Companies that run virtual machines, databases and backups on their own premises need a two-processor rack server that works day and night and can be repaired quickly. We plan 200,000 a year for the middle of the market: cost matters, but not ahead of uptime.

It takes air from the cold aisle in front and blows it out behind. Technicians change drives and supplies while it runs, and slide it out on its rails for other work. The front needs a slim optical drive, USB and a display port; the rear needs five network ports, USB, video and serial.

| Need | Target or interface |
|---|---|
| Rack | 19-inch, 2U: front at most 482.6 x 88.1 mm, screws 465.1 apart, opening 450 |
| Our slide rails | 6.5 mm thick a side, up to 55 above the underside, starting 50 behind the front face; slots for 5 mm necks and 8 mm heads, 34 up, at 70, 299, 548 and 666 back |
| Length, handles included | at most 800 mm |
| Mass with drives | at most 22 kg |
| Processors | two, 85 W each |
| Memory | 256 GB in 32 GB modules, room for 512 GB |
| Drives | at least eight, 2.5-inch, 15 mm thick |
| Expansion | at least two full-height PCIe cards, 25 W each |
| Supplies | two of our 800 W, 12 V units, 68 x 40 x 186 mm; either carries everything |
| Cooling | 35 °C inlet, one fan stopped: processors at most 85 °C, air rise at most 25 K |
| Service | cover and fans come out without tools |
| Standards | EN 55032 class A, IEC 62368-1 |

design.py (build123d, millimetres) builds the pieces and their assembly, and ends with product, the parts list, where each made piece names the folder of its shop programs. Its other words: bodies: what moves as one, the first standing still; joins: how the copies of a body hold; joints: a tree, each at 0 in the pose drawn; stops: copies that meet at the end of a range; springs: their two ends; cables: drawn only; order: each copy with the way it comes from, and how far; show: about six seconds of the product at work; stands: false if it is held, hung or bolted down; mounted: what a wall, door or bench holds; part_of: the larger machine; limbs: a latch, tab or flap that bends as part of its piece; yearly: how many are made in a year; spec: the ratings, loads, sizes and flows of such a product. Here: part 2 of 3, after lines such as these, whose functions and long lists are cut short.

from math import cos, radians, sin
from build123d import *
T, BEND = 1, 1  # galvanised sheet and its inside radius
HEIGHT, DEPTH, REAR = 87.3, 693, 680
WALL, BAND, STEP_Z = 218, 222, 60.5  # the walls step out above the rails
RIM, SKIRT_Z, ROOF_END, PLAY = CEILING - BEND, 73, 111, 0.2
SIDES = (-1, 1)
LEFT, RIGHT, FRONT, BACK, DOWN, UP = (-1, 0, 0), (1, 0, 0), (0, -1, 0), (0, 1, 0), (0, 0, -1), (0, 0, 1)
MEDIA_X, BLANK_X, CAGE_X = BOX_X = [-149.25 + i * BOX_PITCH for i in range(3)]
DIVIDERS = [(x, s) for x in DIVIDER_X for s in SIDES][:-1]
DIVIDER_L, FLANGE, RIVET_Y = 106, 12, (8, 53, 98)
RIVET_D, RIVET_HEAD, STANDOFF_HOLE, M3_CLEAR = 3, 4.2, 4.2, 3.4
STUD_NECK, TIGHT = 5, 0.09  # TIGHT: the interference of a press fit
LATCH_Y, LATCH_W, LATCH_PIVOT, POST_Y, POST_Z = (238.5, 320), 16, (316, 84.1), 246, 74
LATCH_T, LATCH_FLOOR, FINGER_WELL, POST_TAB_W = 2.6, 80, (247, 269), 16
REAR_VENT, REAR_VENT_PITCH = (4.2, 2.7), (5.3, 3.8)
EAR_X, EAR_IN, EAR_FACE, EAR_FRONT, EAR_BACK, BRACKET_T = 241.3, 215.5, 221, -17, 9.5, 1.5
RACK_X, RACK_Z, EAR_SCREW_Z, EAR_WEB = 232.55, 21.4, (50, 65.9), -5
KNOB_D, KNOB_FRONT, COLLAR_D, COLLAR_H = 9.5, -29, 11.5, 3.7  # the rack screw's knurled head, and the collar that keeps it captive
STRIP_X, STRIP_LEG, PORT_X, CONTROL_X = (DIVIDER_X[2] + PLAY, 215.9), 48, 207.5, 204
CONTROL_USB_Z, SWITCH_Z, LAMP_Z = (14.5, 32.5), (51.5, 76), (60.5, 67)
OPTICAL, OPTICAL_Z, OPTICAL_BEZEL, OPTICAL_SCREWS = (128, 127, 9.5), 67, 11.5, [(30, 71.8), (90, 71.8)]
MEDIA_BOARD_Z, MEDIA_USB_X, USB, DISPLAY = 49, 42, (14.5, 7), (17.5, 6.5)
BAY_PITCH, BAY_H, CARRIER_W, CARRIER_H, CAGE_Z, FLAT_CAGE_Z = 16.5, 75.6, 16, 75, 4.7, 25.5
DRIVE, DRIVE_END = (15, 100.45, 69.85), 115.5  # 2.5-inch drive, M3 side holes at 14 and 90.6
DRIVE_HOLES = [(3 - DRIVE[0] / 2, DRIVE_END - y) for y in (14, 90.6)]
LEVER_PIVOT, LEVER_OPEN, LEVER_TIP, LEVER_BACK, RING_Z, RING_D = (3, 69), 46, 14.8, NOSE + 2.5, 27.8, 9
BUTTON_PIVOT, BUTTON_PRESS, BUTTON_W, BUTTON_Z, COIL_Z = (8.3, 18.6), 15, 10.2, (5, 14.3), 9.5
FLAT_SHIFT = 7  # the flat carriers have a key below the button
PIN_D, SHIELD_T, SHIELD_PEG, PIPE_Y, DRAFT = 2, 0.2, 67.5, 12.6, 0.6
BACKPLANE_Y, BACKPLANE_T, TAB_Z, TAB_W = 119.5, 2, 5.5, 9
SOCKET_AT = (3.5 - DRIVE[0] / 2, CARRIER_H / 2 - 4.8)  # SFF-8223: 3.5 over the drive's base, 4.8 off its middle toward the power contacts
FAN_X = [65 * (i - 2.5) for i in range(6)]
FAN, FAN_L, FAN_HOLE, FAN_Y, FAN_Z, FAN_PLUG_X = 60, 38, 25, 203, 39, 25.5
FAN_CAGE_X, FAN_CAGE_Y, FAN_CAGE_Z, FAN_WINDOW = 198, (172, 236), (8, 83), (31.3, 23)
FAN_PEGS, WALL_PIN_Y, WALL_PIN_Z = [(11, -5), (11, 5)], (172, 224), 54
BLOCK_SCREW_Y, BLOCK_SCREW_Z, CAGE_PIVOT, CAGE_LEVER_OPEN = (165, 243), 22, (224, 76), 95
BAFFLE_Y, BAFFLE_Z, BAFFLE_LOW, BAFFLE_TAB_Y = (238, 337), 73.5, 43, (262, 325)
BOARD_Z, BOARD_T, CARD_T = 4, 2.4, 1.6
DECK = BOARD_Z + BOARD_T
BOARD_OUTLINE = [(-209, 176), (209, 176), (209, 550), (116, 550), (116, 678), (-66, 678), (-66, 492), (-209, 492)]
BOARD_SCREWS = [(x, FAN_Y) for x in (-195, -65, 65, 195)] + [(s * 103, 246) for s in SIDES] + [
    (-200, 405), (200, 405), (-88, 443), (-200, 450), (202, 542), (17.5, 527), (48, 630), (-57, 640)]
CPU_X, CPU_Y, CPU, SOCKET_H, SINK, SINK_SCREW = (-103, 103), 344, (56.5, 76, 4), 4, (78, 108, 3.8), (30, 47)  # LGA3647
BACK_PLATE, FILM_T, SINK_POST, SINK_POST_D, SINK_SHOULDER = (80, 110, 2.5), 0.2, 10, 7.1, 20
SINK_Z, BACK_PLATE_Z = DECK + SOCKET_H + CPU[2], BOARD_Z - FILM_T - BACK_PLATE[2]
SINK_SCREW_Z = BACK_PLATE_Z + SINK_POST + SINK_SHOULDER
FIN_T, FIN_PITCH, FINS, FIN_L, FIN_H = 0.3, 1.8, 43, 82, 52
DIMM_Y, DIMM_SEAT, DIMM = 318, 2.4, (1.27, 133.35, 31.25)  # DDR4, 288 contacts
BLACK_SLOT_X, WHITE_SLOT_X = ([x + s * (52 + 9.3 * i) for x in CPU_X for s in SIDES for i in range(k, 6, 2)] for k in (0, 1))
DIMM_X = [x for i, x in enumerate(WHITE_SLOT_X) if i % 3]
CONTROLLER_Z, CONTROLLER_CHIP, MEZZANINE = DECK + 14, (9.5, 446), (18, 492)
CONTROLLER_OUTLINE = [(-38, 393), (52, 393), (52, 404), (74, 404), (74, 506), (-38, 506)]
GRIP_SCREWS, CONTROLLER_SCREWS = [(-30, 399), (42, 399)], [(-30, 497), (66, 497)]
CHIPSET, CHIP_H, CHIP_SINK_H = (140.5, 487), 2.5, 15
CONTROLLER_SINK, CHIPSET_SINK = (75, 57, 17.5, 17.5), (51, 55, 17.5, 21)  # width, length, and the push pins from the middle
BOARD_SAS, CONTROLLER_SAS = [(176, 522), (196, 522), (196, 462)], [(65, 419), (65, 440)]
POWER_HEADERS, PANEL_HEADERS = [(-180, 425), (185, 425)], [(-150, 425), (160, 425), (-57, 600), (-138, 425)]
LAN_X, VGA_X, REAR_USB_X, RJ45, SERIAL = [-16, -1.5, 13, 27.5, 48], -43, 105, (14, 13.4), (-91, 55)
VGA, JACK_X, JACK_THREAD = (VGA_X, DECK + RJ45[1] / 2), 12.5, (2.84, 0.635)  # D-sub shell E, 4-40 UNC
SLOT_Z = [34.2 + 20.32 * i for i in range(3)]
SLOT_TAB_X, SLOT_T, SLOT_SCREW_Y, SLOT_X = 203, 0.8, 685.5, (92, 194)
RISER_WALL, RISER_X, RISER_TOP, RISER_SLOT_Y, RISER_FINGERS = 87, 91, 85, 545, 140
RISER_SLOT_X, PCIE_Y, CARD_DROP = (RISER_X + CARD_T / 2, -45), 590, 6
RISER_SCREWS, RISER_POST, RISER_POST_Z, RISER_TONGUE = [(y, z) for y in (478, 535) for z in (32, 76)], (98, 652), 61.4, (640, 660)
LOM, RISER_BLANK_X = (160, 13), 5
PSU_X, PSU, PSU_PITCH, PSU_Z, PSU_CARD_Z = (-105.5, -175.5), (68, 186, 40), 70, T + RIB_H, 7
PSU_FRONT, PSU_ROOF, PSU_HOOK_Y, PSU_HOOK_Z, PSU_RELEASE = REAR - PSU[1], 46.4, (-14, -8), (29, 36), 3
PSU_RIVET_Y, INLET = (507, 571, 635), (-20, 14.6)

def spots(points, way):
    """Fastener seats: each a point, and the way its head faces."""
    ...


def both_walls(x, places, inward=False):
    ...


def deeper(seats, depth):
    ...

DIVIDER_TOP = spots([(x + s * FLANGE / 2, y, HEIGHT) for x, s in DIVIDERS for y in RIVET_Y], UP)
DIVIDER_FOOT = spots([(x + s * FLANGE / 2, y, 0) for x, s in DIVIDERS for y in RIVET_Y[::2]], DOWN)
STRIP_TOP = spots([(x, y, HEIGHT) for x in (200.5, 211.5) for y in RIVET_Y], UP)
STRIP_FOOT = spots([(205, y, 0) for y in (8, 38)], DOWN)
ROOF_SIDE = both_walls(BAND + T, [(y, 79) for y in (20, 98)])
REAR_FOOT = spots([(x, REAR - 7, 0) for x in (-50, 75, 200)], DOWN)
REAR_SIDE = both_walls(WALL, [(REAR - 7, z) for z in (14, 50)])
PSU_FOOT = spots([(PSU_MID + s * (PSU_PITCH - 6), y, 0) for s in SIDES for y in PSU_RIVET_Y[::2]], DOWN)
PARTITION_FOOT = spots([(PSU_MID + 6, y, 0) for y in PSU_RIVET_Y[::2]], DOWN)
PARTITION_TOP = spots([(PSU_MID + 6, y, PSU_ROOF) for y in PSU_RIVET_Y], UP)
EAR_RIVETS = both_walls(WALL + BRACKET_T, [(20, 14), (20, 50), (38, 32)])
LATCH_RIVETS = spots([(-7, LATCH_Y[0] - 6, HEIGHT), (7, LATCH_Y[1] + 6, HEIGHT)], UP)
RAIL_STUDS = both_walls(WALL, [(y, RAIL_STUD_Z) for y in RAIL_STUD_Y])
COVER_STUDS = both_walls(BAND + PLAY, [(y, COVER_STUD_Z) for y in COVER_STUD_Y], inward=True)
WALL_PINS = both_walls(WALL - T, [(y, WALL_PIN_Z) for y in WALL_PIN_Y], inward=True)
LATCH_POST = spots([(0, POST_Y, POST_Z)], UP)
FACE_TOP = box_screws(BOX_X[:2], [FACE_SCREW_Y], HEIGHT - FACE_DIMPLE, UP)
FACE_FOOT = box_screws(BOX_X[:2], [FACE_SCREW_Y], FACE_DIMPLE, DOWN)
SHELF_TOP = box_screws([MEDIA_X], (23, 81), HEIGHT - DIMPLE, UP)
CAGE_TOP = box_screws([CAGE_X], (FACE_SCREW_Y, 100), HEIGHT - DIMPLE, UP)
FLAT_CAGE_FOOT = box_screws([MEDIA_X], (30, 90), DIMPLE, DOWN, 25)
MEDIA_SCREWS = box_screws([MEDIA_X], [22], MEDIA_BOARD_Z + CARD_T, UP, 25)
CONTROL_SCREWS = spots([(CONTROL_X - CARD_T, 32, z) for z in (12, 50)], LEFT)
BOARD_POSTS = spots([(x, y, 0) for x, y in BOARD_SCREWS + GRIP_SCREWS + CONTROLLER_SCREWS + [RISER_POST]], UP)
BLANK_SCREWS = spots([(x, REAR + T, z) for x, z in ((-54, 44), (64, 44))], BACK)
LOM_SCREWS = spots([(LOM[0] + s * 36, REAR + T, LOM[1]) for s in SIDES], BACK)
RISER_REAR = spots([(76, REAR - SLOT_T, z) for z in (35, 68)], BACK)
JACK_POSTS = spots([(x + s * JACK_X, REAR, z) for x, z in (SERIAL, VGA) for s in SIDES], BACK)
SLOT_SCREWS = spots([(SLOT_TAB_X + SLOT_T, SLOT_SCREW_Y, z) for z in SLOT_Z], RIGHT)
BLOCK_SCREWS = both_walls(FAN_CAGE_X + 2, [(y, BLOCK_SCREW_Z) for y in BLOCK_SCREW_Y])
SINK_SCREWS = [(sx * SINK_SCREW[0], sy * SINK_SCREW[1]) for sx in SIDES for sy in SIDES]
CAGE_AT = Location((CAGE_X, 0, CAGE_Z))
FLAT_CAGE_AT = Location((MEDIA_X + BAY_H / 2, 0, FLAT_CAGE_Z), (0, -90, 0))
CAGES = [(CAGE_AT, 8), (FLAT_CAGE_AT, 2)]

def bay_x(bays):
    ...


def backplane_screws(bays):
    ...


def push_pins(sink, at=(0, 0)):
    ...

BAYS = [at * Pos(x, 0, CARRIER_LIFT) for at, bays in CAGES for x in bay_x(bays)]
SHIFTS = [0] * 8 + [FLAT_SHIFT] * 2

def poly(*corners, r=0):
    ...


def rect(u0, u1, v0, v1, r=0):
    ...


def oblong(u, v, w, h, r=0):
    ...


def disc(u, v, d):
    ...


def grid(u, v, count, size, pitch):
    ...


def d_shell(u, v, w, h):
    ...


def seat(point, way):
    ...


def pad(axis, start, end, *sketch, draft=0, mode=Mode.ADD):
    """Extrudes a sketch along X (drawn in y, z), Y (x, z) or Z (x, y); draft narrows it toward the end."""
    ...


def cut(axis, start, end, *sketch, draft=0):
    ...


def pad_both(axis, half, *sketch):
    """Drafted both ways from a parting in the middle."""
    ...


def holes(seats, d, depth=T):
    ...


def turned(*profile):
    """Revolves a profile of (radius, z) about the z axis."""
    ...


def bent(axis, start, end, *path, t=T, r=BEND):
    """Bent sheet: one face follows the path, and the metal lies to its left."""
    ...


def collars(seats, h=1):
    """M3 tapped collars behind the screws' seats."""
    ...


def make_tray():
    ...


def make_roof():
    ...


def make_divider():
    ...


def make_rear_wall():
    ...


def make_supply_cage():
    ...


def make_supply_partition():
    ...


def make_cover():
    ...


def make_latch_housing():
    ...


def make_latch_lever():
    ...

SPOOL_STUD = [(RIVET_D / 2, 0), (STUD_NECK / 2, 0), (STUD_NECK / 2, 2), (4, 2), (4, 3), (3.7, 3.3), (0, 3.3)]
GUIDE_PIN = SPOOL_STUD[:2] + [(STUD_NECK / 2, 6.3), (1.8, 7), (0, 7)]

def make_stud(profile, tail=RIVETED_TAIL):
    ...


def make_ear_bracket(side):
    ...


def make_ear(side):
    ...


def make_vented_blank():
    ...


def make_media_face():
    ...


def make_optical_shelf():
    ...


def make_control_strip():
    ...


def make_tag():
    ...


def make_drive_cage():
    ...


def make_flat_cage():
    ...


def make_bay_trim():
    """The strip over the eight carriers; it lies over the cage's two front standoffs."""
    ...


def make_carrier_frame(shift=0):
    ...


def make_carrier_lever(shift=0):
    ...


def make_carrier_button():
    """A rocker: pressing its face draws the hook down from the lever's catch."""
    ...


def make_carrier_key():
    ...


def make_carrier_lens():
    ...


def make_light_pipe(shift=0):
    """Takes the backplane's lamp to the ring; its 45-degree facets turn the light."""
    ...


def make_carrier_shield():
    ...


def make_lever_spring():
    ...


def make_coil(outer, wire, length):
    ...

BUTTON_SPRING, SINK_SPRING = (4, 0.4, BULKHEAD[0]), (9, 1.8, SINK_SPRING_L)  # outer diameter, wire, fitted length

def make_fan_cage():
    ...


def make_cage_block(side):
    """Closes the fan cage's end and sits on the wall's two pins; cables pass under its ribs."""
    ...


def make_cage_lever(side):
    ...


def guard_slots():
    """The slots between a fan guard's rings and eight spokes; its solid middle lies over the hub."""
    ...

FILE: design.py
def make_fan_box():
    half, top, foot, face = FAN_WINDOW[0] - 0.3, FAN_CAGE_Z[1], FAN_Z - FAN / 2, FAN_L / 2 + 2.6
    with BuildPart() as box:
        pad("Z", foot, top, oblong(0, 0, 2 * half, 2 * face))
        cut("Z", foot, top, oblong(0, 0, 2 * half + 4, FAN_L + 1.4), draft=0.5)
        pad("Z", foot, top, *[oblong(sx * (half - 0.8), sy * (face + 0.6), 1.6, 1.2) for sx in SIDES for sy in SIDES])  # guide ribs
        pad("Z", top, top + 2, oblong(0, 0, 2 * half, 2 * FAN_WINDOW[1] + 3, 1))
        cut("Z", top, top + 2, *[poly((s * half, -13), (s * 19, -10.5), (s * 19, 10.5), (s * half, 13)) for s in SIDES])
        cut("Z", top + 1.5, top + 2, *[Pos(u, 0) * Rot(0, 0, -15) * oblong(0, 0, 1.4, 15, 0.6) for u in (-4, 0, 4)])
        pad("Z", top, FAN_Z + FAN / 2 + 1.5, *[disc(x, y, 5.6) for x, y in FAN_PEGS], draft=DRAFT)
        cut("Z", FAN_Z + FAN / 2 + 1.5, top, *[disc(x, y, 3) for x, y in FAN_PEGS], draft=DRAFT)
        cut("Y", -face, face, *guard_slots())
        cut("Y", -face, 0, *[disc(s * FAN_HOLE, FAN_Z + FAN_HOLE, 5) for s in SIDES])
    return box.part


def make_fan_latch():
    """A sprung arm whose hook catches under the cage's cross bar; its foot is trapped between fan and box."""
    foot, top, x = FAN_Z + FAN / 2, FAN_CAGE_Z[1], FAN_WINDOW[0] - 0.3
    with BuildPart() as latch:
        pad_both("Y", 9, poly((7, foot), (x, foot), (x, top - 4.5), (x + 1.1, top - 1.9), (x + 1.1, top - T - PLAY), (x, top - T - PLAY), (x, top + 2), (x - 10.2, top + 2),
                              (x - 10.2, top + 0.6), (x - 1.2, top + 0.6), (x - 1.2, foot + 1.5), (7, foot + 1.5)))
        pad("Z", foot + 1, foot + 5, *[disc(u, v, 2.8) for u, v in FAN_PEGS], draft=DRAFT)
    return latch.part


def baffle_troughs(inset, mode=Mode.ADD):
    y0, y1 = BAFFLE_Y
    for x0, x1, start in ((-214, -146, y0 + 12), (-60, 60, y0 + 17), (146, 214, y0 + 12)):
        loft([Pos(0, 0, BAFFLE_LOW + inset) * rect(x0 + 1 + inset, x1 - 1 - inset, start + 30 + inset / 2, y1 - 2 - inset),
              Pos(0, 0, BAFFLE_Z + inset) * rect(x0 + inset, x1 - inset, start + inset / 2, y1 - 1 - inset)], ruled=True, mode=mode)


def make_baffle():
    """A clear deck with three troughs that press the air down onto the memory."""
    (y0, y1), z, wall = BAFFLE_Y, BAFFLE_Z, 2
    with BuildPart() as baffle:
        pad("Z", z, z + wall, rect(-192, 192, y0, y1), rect(-220, 220, y0 + 11, y1), *[oblong(0, y, 2 * BAND - 0.6, 12) for y in BAFFLE_TAB_Y])
        baffle_troughs(0)
        baffle_troughs(wall, Mode.SUBTRACT)
        cut("Z", z, z + wall, rect(-POST_TAB_W / 2 - 2, POST_TAB_W / 2 + 2, y0, POST_Y + 6))
    return baffle.part


def make_sink_base():
    with BuildPart() as base:
        pad("Z", 0, SINK[2], oblong(0, 0, *SINK[:2], 3))
        cut("Z", 0, SINK[2], *[disc(x, y, 5.3) for x, y in SINK_SCREWS])
    return base.part


def make_fin_stack():
    """Zipper fins, stacked along z; each one's flanges reach the next."""
    with BuildPart() as fins:
        pad("Z", 0, (FINS - 1) * FIN_PITCH + FIN_T, rect(0, FIN_L, 0, FIN_H))
        cut("X", 0, FIN_L, *[rect(FIN_T, FIN_H - FIN_T, i * FIN_PITCH + FIN_T, (i + 1) * FIN_PITCH) for i in range(FINS - 1)])
    return fins.part


def make_back_plate(t=BACK_PLATE[2], hole=SINK_POST_D):
    with BuildPart() as plate:
        pad("Z", 0, t, oblong(0, 0, *BACK_PLATE[:2], 4))
        cut("Z", 0, t, oblong(0, 0, 26, 36, 3), *[disc(x, y, hole) for x, y in SINK_SCREWS])
    return plate.part


def make_insulator():
    """Film, adhesive on both faces, that keeps the back plate off the board's vias"""
    return make_back_plate(FILM_T, SINK_POST_D + 0.9)


def chip_sink_section(sink):
    """Corners (x, z) of an extruded comb, with a lane free for the push pins."""
    half, corners = sink[0] / 2, []
    for x in (3.5 * i for i in range(-10, 11)):
        if abs(x) < half and abs(abs(x) - sink[2]) > 1:
            corners += [(x - 0.6, 3), (x - 0.5, CHIP_SINK_H), (x + 0.5, CHIP_SINK_H), (x + 0.6, 3)]
    return [(half, 0), (-half, 0), (-half, 3), *corners, (half, 3)]


def make_chip_sink(sink):
    with BuildPart() as comb:
        pad("Y", -sink[1] / 2, sink[1] / 2, poly(*chip_sink_section(sink)))
        cut("Z", 0, 3, *[disc(x, y, 3.2) for x, y in push_pins(sink)])
    return comb.part


# ================================================================ Rear
def make_riser_cage():
    x, top, rear, (px, py) = RISER_WALL, RISER_TOP, REAR - T - SLOT_T, RISER_POST
    with BuildPart() as cage:
        bent("Y", 459, rear - 2, (123, top), (x, top), (x, 18))
        pad("Z", top - T, top, poly((122, 522), (216, 626), (216, RISER_TONGUE[0]), (BAND - PLAY, RISER_TONGUE[0]), (BAND - PLAY, RISER_TONGUE[1]),
            (216, RISER_TONGUE[1]), (216, rear - 2), (122, rear - 2)))
        cut("X", x, 109, rect(py - 13, py + 13, RISER_POST_Z - 2.5, top))
        bent("Y", py - 9, py + 9, (px + 6, RISER_POST_Z + T), (x, RISER_POST_Z + T), (x, RISER_POST_Z - 5))
        bent("Z", 29, 76, (x + T, rear - 4), (x + T, rear), (70, rear))
        cut("Z", RISER_POST_Z, RISER_POST_Z + T, disc(px, py, M3_CLEAR))
        cut("X", x, x + T, *[disc(y, z, STANDOFF_HOLE) for y, z in RISER_SCREWS])
        collars(deeper(RISER_REAR, T))
    return cage.part


def make_slot_cover():
    """PCIe bracket, 120 x 18.42, vented."""
    face, tab = REAR - T - SLOT_T, SLOT_TAB_X + SLOT_T
    with BuildPart() as cover:
        bent("Z", -9.21, 9.21, (tab - 120, face), (tab, face), (tab, SLOT_SCREW_Y + 4.5), t=SLOT_T, r=BEND)
        cut("Y", face, face + SLOT_T, *[rect(tab - 120, tab - 112.7, s * 5.1, s * 9.21) for s in SIDES], *grid(sum(SLOT_X) / 2, 0, (21, 3), (3, 2.7), (4, 3.7)))
        cut("X", tab - 5, tab, *[rect(face, REAR + 12, s * 6.5, s * 9.21) for s in SIDES], disc(SLOT_SCREW_Y, 0, 3.6))
    return cover.part


def make_riser_blank():
    with BuildPart() as blank:
        bent("Z", 23, 83, (-62, REAR + 11), (-62, REAR), (69, REAR))
        cut("Y", REAR, REAR + T, *[hole for z in SLOT_Z for hole in grid(RISER_BLANK_X, z, (19, 3), REAR_VENT, REAR_VENT_PITCH)])
        holes(BLANK_SCREWS, M3_CLEAR)
    return blank.part

def make_port_blank():
    with BuildPart() as blank:
        pad("Y", REAR, REAR + T, oblong(*LOM, 82, 15, 2))
        holes(LOM_SCREWS, M3_CLEAR)
    return blank.part


def make_controller_grip():
    (x0, y), (x1, _) = GRIP_SCREWS
    with BuildPart() as grip:
        pad("Z", 0, 2, rect(x0 - 7, x1 + 7, y - 6, y + 7, 1))
        pad("Z", 2, 12, rect(x0 - 6, x1 + 6, y + 4.4, y + 6.4), draft=DRAFT)
        cut("Z", 0, 2, *[disc(x, y, M3_CLEAR) for x, y in GRIP_SCREWS])
    return grip.part


# ================================================================ Circuit boards, bare
def board(outline, t, screws, *openings):
    with BuildPart() as card:
        pad("Z", 0, t, poly(*outline, r=1))
        cut("Z", 0, t, *[disc(x, y, 3.2) for x, y in screws], *openings)
    return card.part


def frame_of(x0, x1, y0, y1):
    return [(x0, y0), (x1, y0), (x1, y1), (x0, y1)]


def backplane_vents(bays):
    return [(x + 4.2, BAY_H / 2, 5, 40) for x in bay_x(bays)[:-1]]


def backplane_outline(bays):
    return frame_of(-bays * BAY_PITCH / 2 - T, bays * BAY_PITCH / 2 + T, -0.8, BAY_H + 0.8)

RISER_OUTLINE = [(470, 22), (RISER_SLOT_Y - RISER_FINGERS / 2, 22), (RISER_SLOT_Y - RISER_FINGERS / 2, DECK + 3), (RISER_SLOT_Y + RISER_FINGERS / 2, DECK + 3),
                 (RISER_SLOT_Y + RISER_FINGERS / 2, 22), (637, 22), (637, 82), (470, 82)]
CONTROL_OUTLINE, MEDIA_OUTLINE = frame_of(2, 42, 5, 82), frame_of(-54, 54, 2, 40)
CONTROL_HOLES, MEDIA_HOLES = [(p.Y, p.Z) for p, _ in CONTROL_SCREWS], [(p.X - MEDIA_X, p.Y) for p, _ in MEDIA_SCREWS]
BOARD_HOLES, SINK_HOLES = [(p.X, p.Y) for p, _ in BOARD_POSTS], [(x + u, CPU_Y + v) for x in CPU_X for u, v in SINK_SCREWS]


def make_system_board():
    return board(BOARD_OUTLINE, BOARD_T, BOARD_HOLES + push_pins(CHIPSET_SINK, CHIPSET), *[disc(x, y, SINK_POST_D + 0.4) for x, y in SINK_HOLES])


def make_controller_board():
    return board(CONTROLLER_OUTLINE, CARD_T, GRIP_SCREWS + CONTROLLER_SCREWS + push_pins(CONTROLLER_SINK, CONTROLLER_CHIP))


def make_backplane(bays):
    return board(backplane_outline(bays), BACKPLANE_T, backplane_screws(bays), *[oblong(*vent, 1) for vent in backplane_vents(bays)])


def make_riser_board():
    return board(RISER_OUTLINE, CARD_T, RISER_SCREWS)


def make_control_board():
    return board(CONTROL_OUTLINE, CARD_T, CONTROL_HOLES)


def make_media_board():
    return board(MEDIA_OUTLINE, CARD_T, MEDIA_HOLES)


# ================================================================ Bought parts
def make_screw(d, length, head_d, head_h, shoulder=0):
    """Its origin is under the head; a shoulder, where it has one, lies between head and thread."""
    neck = [(d / 2, -shoulder), (d / 2 + 0.5, -shoulder), (d / 2 + 0.5, 0)] if shoulder else [(d / 2, 0)]
    with BuildPart() as screw:
        turned((0, -length), (d / 2 - 0.35, -length), (d / 2, 0.36 - length), *neck, (head_d / 2, 0), (head_d / 2, 0.45 * head_h), (0.29 * head_d, head_h), (0, head_h))
        cut("Z", head_h / 2, head_h, oblong(0, 0, 0.5 * head_d, 0.12 * head_d), oblong(0, 0, 0.12 * head_d, 0.5 * head_d))
    return screw.part


def make_tapping_screw():
    with BuildPart() as screw:
        turned((0, -9.5), (0.3, -9.5), (1.45, -7.2), (1.45, 0), (2.75, 0), (2.75, 1.4), (1.8, 2.4), (0, 2.4))
    return screw.part


def make_thumb_screw():
    with BuildPart() as screw:
        turned((0, -6), (1.5, -6), (1.5, 0), (3.5, 0), (5.5, 3), (5.5, 8), (4.5, 9), (0, 9))
    return screw.part


def make_rack_screw():
    """Its origin is under the collar; the head has no recess, so that only fingers tighten it."""
    r, top = KNOB_D / 2, EAR_BACK - KNOB_FRONT
    with BuildPart() as screw:
        turned((0, -12), (2.15, -12), (2.5, -11.64), (2.5, 0), (COLLAR_D / 2, 0), (COLLAR_D / 2, COLLAR_H), (r, COLLAR_H), (r, top - 0.5), (r - 0.5, top), (0, top))
        cut("Z", 18, top, *[disc(r * cos(radians(a)), r * sin(radians(a)), 1) for a in range(15, 360, 30)])
    return screw.part


def make_rivet(grip):
    """Set flush on both sides."""
    r, head, sunk = RIVET_D / 2, RIVET_HEAD / 2, (RIVET_HEAD - RIVET_D) / 2
    with BuildPart() as rivet:
        turned((0, -grip), (head, -grip), (r, sunk - grip), (r, -sunk), (head, 0), (0.8, 0), (0.8, -0.4), (0, -0.4))
    return rivet.part


def make_ring(outer, bore, length):
    return make_coil(outer, (outer - bore) / 2, length)


def make_spring_pin(length):
    """ISO 8751, at its free size: it closes up in a hole of PIN_D."""
    r = (PIN_D + TIGHT) / 2
    with BuildPart() as pin:
        turned((0.75, 0), (0.9, 0), (r, 0.4), (r, length - 0.4), (0.9, length), (0.75, length))
    return pin.part


def make_spacer(length, d=3, corner=3.2, tapped=8):
    with BuildPart() as spacer:
        pad("Z", 0, length, poly(*[(corner * cos(radians(a)), corner * sin(radians(a))) for a in range(0, 360, 60)]))
        pad("Z", 0, -6, disc(0, 0, d))
        cut("Z", length - tapped, length, disc(0, 0, d))
    return spacer.part


def make_push_pin(grip):
    with BuildPart() as pin:
        turned((0.7, -grip - 2.4), (1.2, -grip - 2.4), (2, -grip), (1.5, -grip), (1.5, 0), (2.6, 0), (2.6, 9), (0, 9), (0, 8.2), (1.8, 8.2), (1.8, 0.8), (0.7, 0.8))
    return pin.part


def make_block(w, l, h):
    with BuildPart() as block:
        pad("Z", 0, h, oblong(0, 0, w, l))
    return block.part


def make_header(w, l, h, slot_w, slot_l, depth):
    """An upright socket."""
    with BuildPart() as header:
        pad("Z", 0, h, oblong(0, 0, w, l))
        cut("Z", h - depth, h, oblong(0, 0, slot_w, slot_l))
    return header.part


def make_port(w, h, depth, tongues=1):
    """A shielded socket that lies on its board, mouth toward -y."""
    with BuildPart() as port:
        pad("Y", 0, depth, rect(-w / 2, w / 2, 0, h * tongues, 0.5))
        cut("Y", 0, depth - 4, *[oblong(0, h * (i + 0.5), w - 2, h - 1.9) for i in range(tongues)])
        pad("Y", 1, depth - 4, *[oblong(0, h * (i + 0.62), w - 3.4, 1.8) for i in range(tongues)])
    return port.part


def make_lan_jack():
    """RJ45: 11.68 x 6.6, latch 6.1 then 3.25 wide."""
    with BuildPart() as jack:
        pad("Y", 0, 21, rect(-RJ45[0] / 2, RJ45[0] / 2, 0, RJ45[1]))
        cut("Y", 0, 15, rect(-5.95, 5.95, 1.5, 8.4), rect(-3.15, 3.15, 8.4, 10), rect(-2, 2, 10, 11.6))
    return jack.part


def make_d_socket():
    """Shell size E, screws 25 apart; its flange faces -y at y = 0."""
    with BuildPart() as socket:
        pad("Y", 0, 10, oblong(0, 0, 30.8, RJ45[1]))
        pad("Y", 0, -6, d_shell(0, 0, 17.6, 9))
        cut("Y", -6, -2, *[disc(2.3 * i + 0.55 * (-1) ** j, 2 * j, 1) for i in range(-2, 3) for j in (-1, 0, 1)])
        cut("Y", 0, 7, *[disc(s * JACK_X, 0, JACK_THREAD[0]) for s in SIDES])
    return socket.part


def make_switch_body():
    with BuildPart() as body:
        pad("Y", 2.5, 9.5, rect(-3.5, 3.5, 0, 7))
        cut("Y", 2.5, 5, oblong(0, 3.5, 5, 5))
    return body.part


def make_switch_cap():
    with BuildPart() as cap:
        pad("Y", -1, 4.5, oblong(0, 3.5, 4.8, 4.8, 0.6))
    return cap.part


def make_lamp():
    with BuildPart() as lamp:
        pad("Y", 2.5, 8, rect(-2.3, 2.3, 0, 6))
        pad("Y", -0.3, 2.5, disc(0, 3.5, 3))
    return lamp.part


def make_drive():
    w, l, h = DRIVE
    with BuildPart() as drive:
        pad("Y", DRIVE_END - l, DRIVE_END, oblong(0, CARRIER_H / 2, w, h))
        for s in SIDES:
            cut("Z", (CARRIER_H + s * h) / 2, (CARRIER_H + s * h) / 2 - s * 4, *[disc(x, y, 3) for x, y in DRIVE_HOLES])
        cut("X", -w / 2, 2.5 - w / 2, *[disc(y, (CARRIER_H + s * 61.72) / 2, 3) for _, y in DRIVE_HOLES for s in SIDES])
        cut("Y", DRIVE_END - 4, DRIVE_END, oblong(*SOCKET_AT, 5.4, 43.4))
        pad("Y", DRIVE_END - 4, DRIVE_END - 0.3, oblong(*SOCKET_AT, 1.2, 34))
    return drive.part


def make_drive_socket():
    """SAS, 29 contacts, with lead-ins."""
    with BuildPart() as socket:
        pad("Z", 0, 6.5, oblong(0, 0, 5, 43))
        pad("Z", 6.5, 8, oblong(0, 0, 5, 43), draft=35)
        cut("Z", 3.5, 8, oblong(0, 0, 1.5, 35))
        cut("Z", 8, 7.4, oblong(0, 0, 2.5, 36), draft=39)
    return socket.part


def make_optical_drive():
    w, l, h = OPTICAL
    with BuildPart() as drive:
        pad("Y", 2, l, rect(-w / 2, w / 2, 0, h, 0.9))
        pad("Y", -0.5, 2, oblong(0, h / 2, w, OPTICAL_BEZEL, 0.5))
        cut("Y", -0.5, 0.5, oblong(21, 4, 12, 5.4), disc(34, 1.5, 1.2), oblong(11.5, 4, 3.5, 1.8))
        pad("Y", -0.9, 0.5, oblong(21, 4, 11, 4.4, 0.5))
        cut("X", w / 2 - 3, w / 2, *[disc(y, z - OPTICAL_Z, 2) for y, z in OPTICAL_SCREWS])
    return drive.part


def make_fan():
    with BuildPart() as fan:
        pad("Y", -FAN_L / 2, FAN_L / 2, oblong(0, FAN_Z, FAN, FAN, 2))
        cut("Y", -FAN_L / 2, FAN_L / 2, disc(0, FAN_Z, 57), *[disc(sx * FAN_HOLE, FAN_Z + sz * FAN_HOLE, 4.3) for sx in SIDES for sz in SIDES])
        pad("Y", 6, FAN_L / 2, disc(0, FAN_Z, 28), oblong(0, FAN_Z, 58, 1.5), oblong(0, FAN_Z, 1.5, 58))
        pad("Y", -12, 6, disc(0, FAN_Z, 4))
        foot = FAN_Z - FAN / 2
        cut("Z", foot, foot + 5, oblong(FAN_PLUG_X, 0, 4.4, 10.4))  # its plug
        cut("Z", foot, foot + 1.2, oblong(FAN_PLUG_X, 0, 6.8, 12.8), draft=44)
    return fan.part


def make_fan_rotor():
    with BuildPart() as rotor:
        pad("Y", -17, 5.8, disc(0, 0, 28))
        add([Rot(0, a, 0) * Pos(0, -6, 13) * Rot(0, 0, 35) * Solid.make_box(1, 20, 14).moved(Pos(-0.5, -10, -1)) for a in range(0, 360, 72)])
        cut("Y", -12.2, 5.8, disc(0, 0, 4.1))
    return rotor.part


def make_fan_header():
    with BuildPart() as header:
        pad("Z", 0, 6, oblong(0, 0, 4, 10))
        pad("Z", 6, 7.4, oblong(0, 0, 4, 10), draft=40)
    return header.part


def make_supply():
    """Its rear face is y = 0."""
    w, l, h = PSU
    with BuildPart() as supply:
        pad("Y", -l, 0, rect(-w / 2, w / 2, 0, h, 0.8))
        pad("Z", PSU_CARD_Z, PSU_CARD_Z + CARD_T, rect(-25, 25, -l - 10, -l))
        cut("Y", -8, 0, disc(14, h / 2, 36))
        pad("Y", -8, 0, disc(14, h / 2, 18), *[Pos(14, h / 2) * Rot(0, 0, a) * oblong(0, 0, 37, 1.6) for a in (45, 135)])
        pad("Z", 14, 20, poly((-7, 0), (-4, 0), (-4, 14), (30, 14), (30, 0), (33, 0), (33, 17.5), (-7, 17.5)))  # handle
        cut("Y", -20, 0, oblong(*INLET, 20, 27))
        cut("Z", PSU_HOOK_Z[0] - 0.1, PSU_HOOK_Z[1] + 0.1, poly((-w / 2, -58.1), (-32.3, -58.1), (-26, 0), (-w / 2, 0)))
    return supply.part


def make_inlet():
    """C14: a recess of 24.25 x 16.3, pins 14 apart, earth 4 off and 3 longer."""
    with BuildPart() as inlet:
        pad("Y", -20, 0, oblong(0, 0, 20, 27))
        cut("Y", -18, 0, oblong(0, 0, 16.3, 24.25, 2))
        pad("Y", -18, -6, *[oblong(-2, s * 7, 4, 2) for s in SIDES])
        pad("Y", -18, -3, oblong(2, 0, 4, 2))
    return inlet.part


def make_supply_latch():
    y0, y1 = PSU_HOOK_Y
    with BuildPart() as latch:
        pad("Z", *PSU_HOOK_Z, poly((-32.4, -58), (-32.4, 5), (-29.8, 20.6), (-21, 20.6), (-21, 22), (-31, 22), (-33, 5), (-33, y1), (-35.5, y1),
            (-35.5, y1 - 1), (-33, y0), (-33, -58)))
    return latch.part


def make_supply_socket():
    z = PSU_Z + PSU_CARD_Z + CARD_T / 2 - DECK
    with BuildPart() as socket:
        pad("Y", -18, 0, rect(-30, 30, 0, 11))
        cut("Y", -10.5, 0, oblong(0, z, 50.4, 1.9))
        cut("Y", 0, -1.5, oblong(0, z, 53.4, 4.9), draft=44)
    return socket.part


def make_memory_slot():
    with BuildPart() as slot:
        pad("X", -3.2, 3.2, poly((-71, 0), (71, 0), (71, 20), (64.5, 20), (64.5, 6), (-64.5, 6), (-64.5, 20), (-71, 20)))
        cut("Z", DIMM_SEAT, 20, oblong(0, 0, *DIMM[:2]))
        pad("X", -1, 1, *[poly((s * 67, 17.2), (s * 66, 17.2), (s * 67, 19.5)) for s in SIDES])  # its clips' barbs
    return slot.part


def make_memory_module():
    with BuildPart() as module:
        pad("Z", 0, DIMM[2], oblong(0, 0, *DIMM[:2]))
        cut("X", -1, 1, *[oblong(s * DIMM[1] / 2, 16.2, 4.2, 3) for s in SIDES])
        pad("X", -1.8, 1.8, *grid(0, 18, (9, 1), (11, 22), (13.8, 0)))
    return module.part


def in_bays(part, *frames, shifted=False, bays=slice(None)):
    """A copy in each carrier, at each of the frames."""
    return [bay * Pos(0, 0, shift * shifted) * frame * part for bay, shift in list(zip(BAYS, SHIFTS))[bays] for frame in frames or [Pos()]]


def at_seats(part, seats):
    return [seat(p, way) * part for p, way in seats]


def on_deck(part, places, z=DECK, turn=0):
    return [Location((x, y, z), (0, 0, turn)) * part for x, y in places]


UPRIGHT, FLAT = slice(8), slice(8, None)
RIVETS = DIVIDER_FOOT + STRIP_FOOT + PSU_FOOT + PARTITION_FOOT + REAR_FOOT + REAR_SIDE + PARTITION_TOP + DIVIDER_TOP + STRIP_TOP + ROOF_SIDE
BOX_SCREWS = FACE_TOP + FACE_FOOT + SHELF_TOP + CAGE_TOP + FLAT_CAGE_FOOT
BACKPLANE_AT = [at * Pos(0, BACKPLANE_Y + BACKPLANE_T, 0) * Rot(90, 0, 0) for at, _ in CAGES]  # sockets on top, toward the drives
BACKPLANE_SCREWS = [((at * Pos(x, z)).position, Vector(BACK)) for at, (_, bays) in zip(BACKPLANE_AT, CAGES) for x, z in backplane_screws(bays)]
BACKPLANE_SAS, BACKPLANE_POWER = [(0, -33, 66), (0, 33, 66), (1, 10, 58)], [(0, 0, 68.5), (1, -11, 65)]  # which backplane, and where on its rear
CONTROL_AT, RISER_AT = Location(Plane.YZ.offset(CONTROL_X - CARD_T)), Location(Plane.YZ.offset(RISER_X))
CONTROL_HEADER, MEDIA_HEADER = (34, 32), (0, 32)
FAN_AT = [Pos(x, FAN_Y, 0) for x in FAN_X]
FAN_SCREWS = spots([(x + s * FAN_HOLE, FAN_Y - FAN_L / 2 - 2.6, FAN_Z + FAN_HOLE) for x in FAN_X for s in SIDES], FRONT)
EAR_SCREWS = spots([(s * RACK_X, EAR_BACK + BRACKET_T, z) for s in SIDES for z in EAR_SCREW_Z], BACK)
RACK_SCREWS = spots([(s * RACK_X, EAR_BACK, RACK_Z) for s in SIDES], FRONT)
PIVOT_SCREWS = both_walls(FAN_CAGE_X - 0.3, [CAGE_PIVOT], inward=True)
REAR_SCREWS = BLANK_SCREWS + LOM_SCREWS + RISER_REAR + SLOT_SCREWS
CARD_SCREWS = CONTROL_SCREWS + MEDIA_SCREWS + BACKPLANE_SCREWS + spots([(RISER_X + CARD_T, y, z) for y, z in RISER_SCREWS], RIGHT)
DRIVE_SCREWS = [seat((x, y, z), way) for z, way in ((1.1, DOWN), (CARRIER_H - 1.1, UP)) for x, y in DRIVE_HOLES]
CONTROLLER_TOP = CONTROLLER_Z + CARD_T

if __name__ == "__main__":
    pan_5, pan_6, wafer_4 = make_screw(3, 5, 5.6, 2.4), make_screw(3, 6, 5.6, 2.4), make_screw(3, 4, 5, 0.8)
    stud, pin, carrier_pin = make_stud(SPOOL_STUD), make_stud(GUIDE_PIN), make_spring_pin(CARRIER_W)
    usb, sas, memory_slot, cap, switch = make_port(*USB, 14), make_header(14, 17, 12, 11, 14, 9), make_memory_slot(), make_switch_cap(), make_switch_body()
    power_header, panel_header = make_header(13, 9.6, 10, 11, 7.6, 8), make_header(5, 14, 6, 3.4, 12, 4.5)
    divider, drive_socket = make_divider(), make_drive_socket()
    fan, fan_box, fan_latch, rotor, supply, supply_latch = make_fan(), make_fan_box(), make_fan_latch(), make_fan_rotor(), make_supply(), make_supply_latch()
    slot_cover, fins, pcie_slot = make_slot_cover(), make_fin_stack(), make_header(89, 7.5, 11, 85, 1.8, 8)
    standoff = {length: make_ring(STANDOFF_HOLE, 3, length) for length in (4, 5, 7, 8, 14)}
    cpus, fin_w = [(x, CPU_Y) for x in CPU_X], (FINS - 1) * FIN_PITCH + FIN_T
    on_control = [CONTROL_AT * Location((0, z, CARD_T), (0, 0, -90)) for z in CONTROL_USB_Z + SWITCH_Z + LAMP_Z]
    lamp = make_lamp()
    assembly = Compound(children=[
        Location() * make_tray(),  # Tray-1
        Location() * make_roof(),  # Roof-1

        *[Location((x, DIVIDER_L / 2, 0), (0, 0, 90 - 90 * s)) * divider for x, s in DIVIDERS],  # Divider
        Location() * make_rear_wall(),  # Rear wall-1
        Location() * make_supply_cage(),  # Supply cage-1
        Location() * make_supply_partition(),  # Supply partition-1
        *at_seats(make_rivet(2 * T), RIVETS),  # Rivet

        *at_seats(make_rivet(T + BRACKET_T), EAR_RIVETS + LATCH_RIVETS),  # Long rivet
        *at_seats(stud, RAIL_STUDS),  # Rail stud
        *at_seats(pin, WALL_PINS + LATCH_POST),  # Guide pin
        Location() * make_cover(),  # Cover-1
        *at_seats(stud, COVER_STUDS),  # Cover stud
        Location() * make_latch_housing(),  # Latch housing-1
        Location() * make_latch_lever(),  # Latch lever-1
        seat((-10, *LATCH_PIVOT), RIGHT) * make_spring_pin(20),  # Latch pin-1
        Location() * make_ear_bracket(-1),  # Left ear bracket-1
        Location() * make_ear_bracket(1),  # Right ear bracket-1
        Location() * make_ear(-1),  # Left ear-1
        Location() * make_ear(1),  # Right ear-1
        *at_seats(make_tapping_screw(), EAR_SCREWS),  # Ear screw
        *at_seats(make_rack_screw(), RACK_SCREWS),  # Rack screw
        Pos(BLANK_X, 0, 0) * make_vented_blank(),  # Vented blank-1
        Pos(MEDIA_X, 0, 0) * make_media_face(),  # Media face-1
        Pos(MEDIA_X, 0, 0) * make_optical_shelf(),  # Optical shelf-1
        Pos(MEDIA_X, 0, OPTICAL_Z) * make_optical_drive(),  # Optical drive-1
        *at_seats(make_screw(2, 3, 4, 1.6), spots([(MEDIA_X + OPTICAL[0] / 2 + T, y, z) for y, z in OPTICAL_SCREWS], RIGHT)),  # Optical screw
        *at_seats(standoff[8], deeper(SHELF_TOP, T + 8)),  # Shelf standoff
        Pos(MEDIA_X, 0, MEDIA_BOARD_Z) * make_media_board(),  # Media board-1
        *on_deck(usb, [(MEDIA_X + s * MEDIA_USB_X, 0) for s in SIDES], MEDIA_BOARD_Z + CARD_T),  # USB port
        *[at * usb for at in on_control[:2]],  # USB port
        Pos(MEDIA_X, 0, MEDIA_BOARD_Z + CARD_T) * make_port(*DISPLAY, 14),  # Display port-1
        Location() * make_control_strip(),  # Control strip-1
        Pos(STRIP_X[0], 0, 0) * make_tag(),  # Information tag-1
        CONTROL_AT * make_control_board(),  # Control board-1
        *at_seats(standoff[14], deeper(CONTROL_SCREWS, CARD_T + 14)),  # Control standoff
        *[at * switch for at in on_control[2:4]],  # Switch
        on_control[2] * cap,  # Locate button-1
        on_control[3] * cap,  # Power button-1
        *[at * lamp for at in on_control[4:]],  # Status LED
        CAGE_AT * make_drive_cage(),  # Drive cage-1
        FLAT_CAGE_AT * make_flat_cage(),  # Flat cage-1
        CAGE_AT * Pos(0, 0, BAY_H + T) * make_bay_trim(),  # Bay trim-1
        *at_seats(standoff[5], deeper(CAGE_TOP, T + 5)),  # Cage standoff
        *at_seats(standoff[7], deeper(FLAT_CAGE_FOOT, T + 7) + deeper(MEDIA_SCREWS, CARD_T + 7)),  # Media standoff
        *at_seats(wafer_4, BOX_SCREWS),  # Box screw
        BACKPLANE_AT[0] * make_backplane(8),  # Backplane-1
        BACKPLANE_AT[1] * make_backplane(2),  # Small backplane-1
        *in_bays(drive_socket, Location((SOCKET_AT[0], BACKPLANE_Y, SOCKET_AT[1]), (90, 0, 0))),  # Drive socket
        *in_bays(make_carrier_frame(), bays=UPRIGHT),  # Carrier frame
        *in_bays(make_carrier_frame(FLAT_SHIFT), bays=FLAT),  # Flat carrier frame
        *in_bays(make_carrier_lever(), bays=UPRIGHT),  # Carrier lever
        *in_bays(make_carrier_lever(FLAT_SHIFT), bays=FLAT),  # Flat carrier lever
        *in_bays(make_light_pipe(), bays=UPRIGHT),  # Light pipe
        *in_bays(make_light_pipe(FLAT_SHIFT), bays=FLAT),  # Flat light pipe
        *in_bays(make_carrier_key(), bays=FLAT),  # Carrier key
        *in_bays(make_carrier_button(), shifted=True),  # Carrier button
        *in_bays(make_carrier_lens(), Pos(0, 0, RING_Z), shifted=True),  # Carrier lens
        *in_bays(make_carrier_shield()),  # Carrier shield
        *in_bays(carrier_pin, seat((-CARRIER_W / 2, *LEVER_PIVOT), RIGHT)),  # Lever pin
        *in_bays(carrier_pin, seat((-CARRIER_W / 2, *BUTTON_PIVOT), RIGHT), shifted=True),  # Button pin
        *in_bays(make_lever_spring()),  # Lever spring
        *in_bays(make_coil(*BUTTON_SPRING), seat((0, 0, COIL_Z), BACK), shifted=True),  # Button spring
        *in_bays(make_drive()),  # Drive
        *in_bays(wafer_4, *DRIVE_SCREWS),  # Drive screw
        Pos(0, 0, BOARD_Z) * make_system_board(),  # System board-1
        *at_seats(standoff[4], BOARD_POSTS),  # Board standoff
        *on_deck(pan_6, BOARD_SCREWS),  # Board screw
        *at_seats(pan_5, CARD_SCREWS),  # Card screw
        *on_deck(make_header(CPU[0] + 6, CPU[1] + 6, SOCKET_H + 2, *CPU[:2], 2), cpus),  # Processor socket
        *on_deck(make_block(*CPU), cpus, DECK + SOCKET_H),  # Processor
        *on_deck(make_back_plate(), cpus, BACK_PLATE_Z),  # Back plate
        *on_deck(make_insulator(), cpus, BOARD_Z - FILM_T),  # Insulator
        *on_deck(make_ring(SINK_POST_D, 4, SINK_POST), SINK_HOLES, BACK_PLATE_Z),  # Sink standoff
        *on_deck(make_sink_base(), cpus, SINK_Z),  # Sink base
        *[Location(Plane.YZ.offset(x - fin_w / 2)) * Pos(CPU_Y - FIN_L / 2, SINK_Z + SINK[2]) * fins for x in CPU_X],  # Fin stack
        *on_deck(make_coil(*SINK_SPRING), SINK_HOLES, SINK_Z + SINK[2]),  # Sink spring
        *on_deck(make_screw(4, SINK_SHOULDER + 6, 9, 3, SINK_SHOULDER), SINK_HOLES, SINK_SCREW_Z),  # Sink screw
        *on_deck(memory_slot, [(x, DIMM_Y) for x in WHITE_SLOT_X]),  # White memory slot
        *on_deck(memory_slot, [(x, DIMM_Y) for x in BLACK_SLOT_X]),  # Black memory slot
        *on_deck(make_memory_module(), [(x, DIMM_Y) for x in DIMM_X], DECK + DIMM_SEAT),  # Memory module
        Pos(*CHIPSET, DECK) * make_block(28, 34, CHIP_H),  # Chipset-1
        Pos(*CHIPSET, DECK + CHIP_H) * make_chip_sink(CHIPSET_SINK),  # Chipset sink-1
        *on_deck(make_push_pin(3 + CHIP_H + BOARD_T), push_pins(CHIPSET_SINK, CHIPSET), DECK + CHIP_H + 3),  # Chipset push pin
        Pos(0, 0, CONTROLLER_Z) * make_controller_board(),  # Controller board-1
        Pos(*CONTROLLER_CHIP, CONTROLLER_TOP) * make_block(27, 27, CHIP_H),  # Controller chip-1
        Pos(*CONTROLLER_CHIP, CONTROLLER_TOP + CHIP_H) * make_chip_sink(CONTROLLER_SINK),  # Controller sink-1
        *on_deck(make_push_pin(3 + CHIP_H + CARD_T), push_pins(CONTROLLER_SINK, CONTROLLER_CHIP), CONTROLLER_TOP + CHIP_H + 3),  # Controller push pin
        Pos(0, 0, CONTROLLER_TOP) * make_controller_grip(),  # Controller grip-1
        *on_deck(make_spacer(CONTROLLER_Z - DECK), GRIP_SCREWS + CONTROLLER_SCREWS),  # Controller spacer
        *on_deck(make_screw(3, 8, 5.6, 2.4), GRIP_SCREWS, CONTROLLER_TOP + 2),  # Grip screw
        *on_deck(make_thumb_screw(), CONTROLLER_SCREWS, CONTROLLER_TOP),  # Thumb screw
        Pos(*RISER_POST, RISER_POST_Z + T) * make_thumb_screw(),  # Thumb screw-3
        Pos(*MEZZANINE, DECK) * make_header(54, 8, 9, 50.2, 4.2, 4),  # Mezzanine socket-1
        Location((*MEZZANINE, CONTROLLER_Z), (180, 0, 0)) * make_block(50, 4, 8.8),  # Mezzanine plug-1
        *on_deck(sas, BOARD_SAS),  # SAS socket
        *on_deck(sas, CONTROLLER_SAS, CONTROLLER_TOP),  # SAS socket
        *[BACKPLANE_AT[i] * Location((x, y, 0), (180, 0, 0)) * sas for i, x, y in BACKPLANE_SAS],  # SAS socket
        *on_deck(power_header, POWER_HEADERS),  # Power header
        *[BACKPLANE_AT[i] * Location((x, y, 0), (180, 0, 0)) * power_header for i, x, y in BACKPLANE_POWER],  # Power header
        *on_deck(panel_header, PANEL_HEADERS),  # Panel header
        CONTROL_AT * Pos(*CONTROL_HEADER, CARD_T) * panel_header,  # Panel header-5
        Pos(MEDIA_X + MEDIA_HEADER[0], MEDIA_HEADER[1], MEDIA_BOARD_Z + CARD_T) * Rot(0, 0, 90) * panel_header,  # Panel header-6
        *on_deck(make_fan_header(), [(x + FAN_PLUG_X, FAN_Y) for x in FAN_X]),  # Fan header
        *on_deck(make_supply_socket(), [(x, PSU_FRONT) for x in PSU_X]),  # Supply socket
        *on_deck(make_header(7.5, 180, 11, 1.8, RISER_FINGERS + 0.4, 8), [(x, RISER_SLOT_Y) for x in RISER_SLOT_X]),  # Riser slot
        *on_deck(make_lan_jack(), [(x, REAR) for x in LAN_X], turn=180),  # LAN jack
        Location((REAR_USB_X, REAR, DECK), (0, 0, 180)) * make_port(*USB, 17, 2),  # Rear USB port-1
        Location((VGA[0], REAR - T, VGA[1]), (0, 0, 180)) * make_d_socket(),  # Video port-1
        Location((SERIAL[0], REAR - T, SERIAL[1]), (0, 0, 180)) * make_d_socket(),  # Serial port-1
        *at_seats(make_spacer(4.8, JACK_THREAD[0], 2.75, 4), JACK_POSTS),  # Jack post
        Location() * make_riser_cage(),  # Riser cage-1
        RISER_AT * make_riser_board(),  # Riser board-1
        *at_seats(standoff[4], spots([(RISER_WALL, y, z) for y, z in RISER_SCREWS], RIGHT)),  # Riser standoff
        *[RISER_AT * Pos(PCIE_Y, z - CARD_DROP, CARD_T) * pcie_slot for z in SLOT_Z],  # Card slot
        Pos(*RISER_POST, DECK) * make_spacer(RISER_POST_Z - DECK),  # Riser post-1
        *[Pos(0, 0, z) * slot_cover for z in SLOT_Z],  # Slot cover
        Location() * make_riser_blank(),  # Riser blank-1
        Location() * make_port_blank(),  # Port blank-1
        *at_seats(pan_5, REAR_SCREWS),  # Rear screw
        Location() * make_fan_cage(),  # Fan cage-1
        Location() * make_cage_block(-1),  # Left cage block-1
        Location() * make_cage_block(1),  # Right cage block-1
        Location() * make_cage_lever(-1),  # Left cage lever-1
        Location() * make_cage_lever(1),  # Right cage lever-1
        *at_seats(pan_5, BLOCK_SCREWS),  # Block screw
        *at_seats(make_screw(2.9, 10, 7, 2, 2.3), PIVOT_SCREWS),  # Pivot screw
        *[at * fan_box for at in FAN_AT],  # Fan box
        *[at * fan_latch for at in FAN_AT],  # Fan latch
        *[at * fan for at in FAN_AT],  # Fan
        *[at * Pos(0, 0, FAN_Z) * rotor for at in FAN_AT],  # Fan rotor
        *at_seats(make_screw(4.8, 10, 7, 1), FAN_SCREWS),  # Fan screw
        Location() * make_baffle(),  # Baffle-1
        *[Pos(x, REAR, PSU_Z) * supply for x in PSU_X],  # Power supply
        *[Pos(x, REAR, PSU_Z) * supply_latch for x in PSU_X],  # Supply latch
        *[Pos(x + INLET[0], REAR, PSU_Z + INLET[1]) * make_inlet() for x in PSU_X],  # Supply inlet
    ])


# ================================================================ Product
def each(name, first, last=None):
    """Names of copies 1 to first, or first to last."""
    return [f"{name}-{i}" for i in (range(1, first + 1) if last is None else range(first, last + 1))]


def made(material, finish, *names, **more):
    return {n: {"folder": n.lower().replace(" ", "_"), "material": material, "finish": finish, **more} for n in names}


def bought(what, *names, **more):
    return {n: {"bought": what, **more} for n in names}


def unit(what, finish, grams, *names, material="PBT-GF30 V0", **more):
    return bought(what, *names, finish=finish, grams=grams, material=material, **more)


def thread(d, pitch, start, end, male=True, at=(0, 0)):
    return {"male": male, "d": d, "pitch": pitch, "from": [*at, start], "to": [*at, end]}

def put(names, way, travel=100, **more):
    return {"put": [names] if isinstance(names, str) else names, "from": list(way), "travel": travel, **more}


def along(name, *path):
    return {"put": [name], "path": [list(move) for move in path]}


def drive_in(name, seats, chosen=None, travel=20, reverse=False):
    """Steps for the fasteners at the chosen seats, one step for each direction."""
    steps = {}
    for i, (p, way) in enumerate(seats):
        if chosen is None or any(p is q for q, _ in chosen):
            steps.setdefault(tuple(round(-v if reverse else v) for v in way), []).append(f"{name}-{i + 1}")
    return [put(names, way, travel) for way, names in steps.items()]


def group(name, *steps):
    return {"group": name, "steps": list(steps)}


def point(frame, *p):
    return list((frame * Pos(*p)).position)


def heading(frame, way):
    return [round(v, 6) for v in (frame * Pos(*way)).position - frame.position]


def joint(name, kind, on, at, axis, span, **more):
    return {"name": name, "type": kind, "on": on, "moves": name, "at": list(at), "axis": list(axis), **({"range": span} if span else {}), **more}


def stop(name, at, a, b):
    return {"joint": name, "at": at, "between": [a, b]}


def joined(kind, names, to):
    return [[n, to, kind] for n in names]

GALVANISED, STEEL, BLACK, V0, GLASS_FILLED = "galvanised steel DX51D", "zinc steel", "#1c1c1e plastic", "PC-ABS V0", "PBT-GF30 V0"
RED, BLUE, GREEN = "#8a2f4c plastic", "#1668d8 plastic", "#2fd64a plastic"
D_SUB_THREADS = [{"male": False, "d": JACK_THREAD[0], "pitch": JACK_THREAD[1], "from": [s * JACK_X, 0, 0], "to": [s * JACK_X, 7, 0]} for s in SIDES]
SUPPLY = "hot-plug power supply 800 W, 100-240 V to 12 V, with fan, fuse and C14 inlet"
pieces = {
    **made(GALVANISED, STEEL, "Tray", "Roof", "Divider", "Rear wall", "Supply cage", "Supply partition", "Cover", "Left ear bracket",
        "Right ear bracket", "Optical shelf", "Drive cage", "Flat cage", "Fan cage", "Riser cage", "Slot cover", "Riser blank", "Port blank"),
    **made("structural steel S355", STEEL, "Back plate"),
    **made("PET", BLACK, "Insulator"),
    **made("steel DC01", "#232325 paint", "Vented blank", "Media face", "Control strip"),
    **made("stainless spring steel 301", "stainless steel", "Carrier shield", flexible=True),
    **made("cold-heading steel C10C", STEEL, "Rail stud", "Cover stud", folder="spool_stud", set=True),
    **made("cold-heading steel C10C", STEEL, "Guide pin", set=True),
    **made("stainless spring steel 301", "stainless steel", "Lever spring", flexible=True),
    **made("stainless steel 304", "stainless steel", "Button spring"),
    **made("spring steel", "blackened steel", "Sink spring"),
    **made("zinc", "nickel", "Latch housing"),
    **made(GLASS_FILLED, "#77797c plastic", "Latch lever"),
    **made(V0, BLACK, "Left ear", "Right ear", "Information tag", "Bay trim", "Carrier key", "Fan box", "Left cage block", "Right cage block"),
    **made(GLASS_FILLED, "#2a2a2c plastic", "Carrier lever", "Flat carrier lever"),
    **made(GLASS_FILLED, BLACK, "Carrier frame", "Flat carrier frame"),
    **made(V0, RED, "Carrier button"),
    **made("PC V0", "#c2184a plastic", "Fan latch"),
    **made(GLASS_FILLED, BLUE, "Left cage lever", "Right cage lever"),
    **made(V0, BLUE, "Controller grip"),
    **made("PC V0", "clear", "Baffle", "Light pipe", "Flat light pipe"),
    **made("PC V0", GREEN, "Carrier lens"),
    **made("copper", "nickel", "Sink base"),
    **made("aluminium 1050-H14", "nickel", "Fin stack"),
    **made("aluminium 6063-T6", "aluminium", "Chipset sink", "Controller sink"),
    **made("FR4", "#14502c plastic", "System board", "Controller board", "Backplane", "Small backplane", "Riser board", "Control board", "Media board"),
    **bought("countersunk rivet 3 x 2, set flush", "Rivet", finish=STEEL, material="cold-heading steel C10C", set=True),
    **bought("countersunk rivet 3 x 2.5, set flush", "Long rivet", finish=STEEL, material="cold-heading steel C10C", set=True),
    **bought("ISO7045 M3x5", "Card screw", "Rear screw", "Block screw"),
    **bought("ISO7045 M3x6", "Board screw"),
    **bought("ISO7045 M3x8", "Grip screw"),
    **bought("ISO7045 M2x3", "Optical screw"),
    **bought("TAPPING 2.9x9.5", "Ear screw"),
    **bought("STANDOFF M3x4", "Board standoff", "Riser standoff"),
    **bought("STANDOFF M3x5", "Cage standoff"),
    **bought("STANDOFF M3x7", "Media standoff"),
    **bought("STANDOFF M3x8", "Shelf standoff"),
    **bought("STANDOFF M3x14", "Control standoff"),
    **bought("STANDOFF M4x10", "Sink standoff"),
    **unit("coiled spring pin 2 x 16, light duty", "stainless steel", 0.2, "Lever pin", "Button pin", material="stainless spring steel 301"),
    **unit("coiled spring pin 2 x 20, light duty", "stainless steel", 0.25, "Latch pin", material="stainless spring steel 301"),
    **unit("wafer-head screw M3 x 4", STEEL, 0.3, "Box screw", "Drive screw", material="bolt steel 23MnB4", threads=[thread(3, 0.5, 0, -4)]),
    **unit("thread-forming fan screw 4.8 x 10", "blackened steel", 1.2, "Fan screw", material="bolt steel 23MnB4", threads=[thread(4.8, -1.6, 0, -10)]),
    **unit("captive screw M5 x 12 with collar and knurled head", STEEL, 24, "Rack screw", material="bolt steel 23MnB4", threads=[thread(5, 0.8, 0, -12)], hosted=True),
    **unit("thread-forming shoulder screw 2.9 x 10, shoulder 3.9 x 2.3", STEEL, 1, "Pivot screw", material="bolt steel 23MnB4", threads=[thread(2.9, -1.1, -2.3, -10)]),
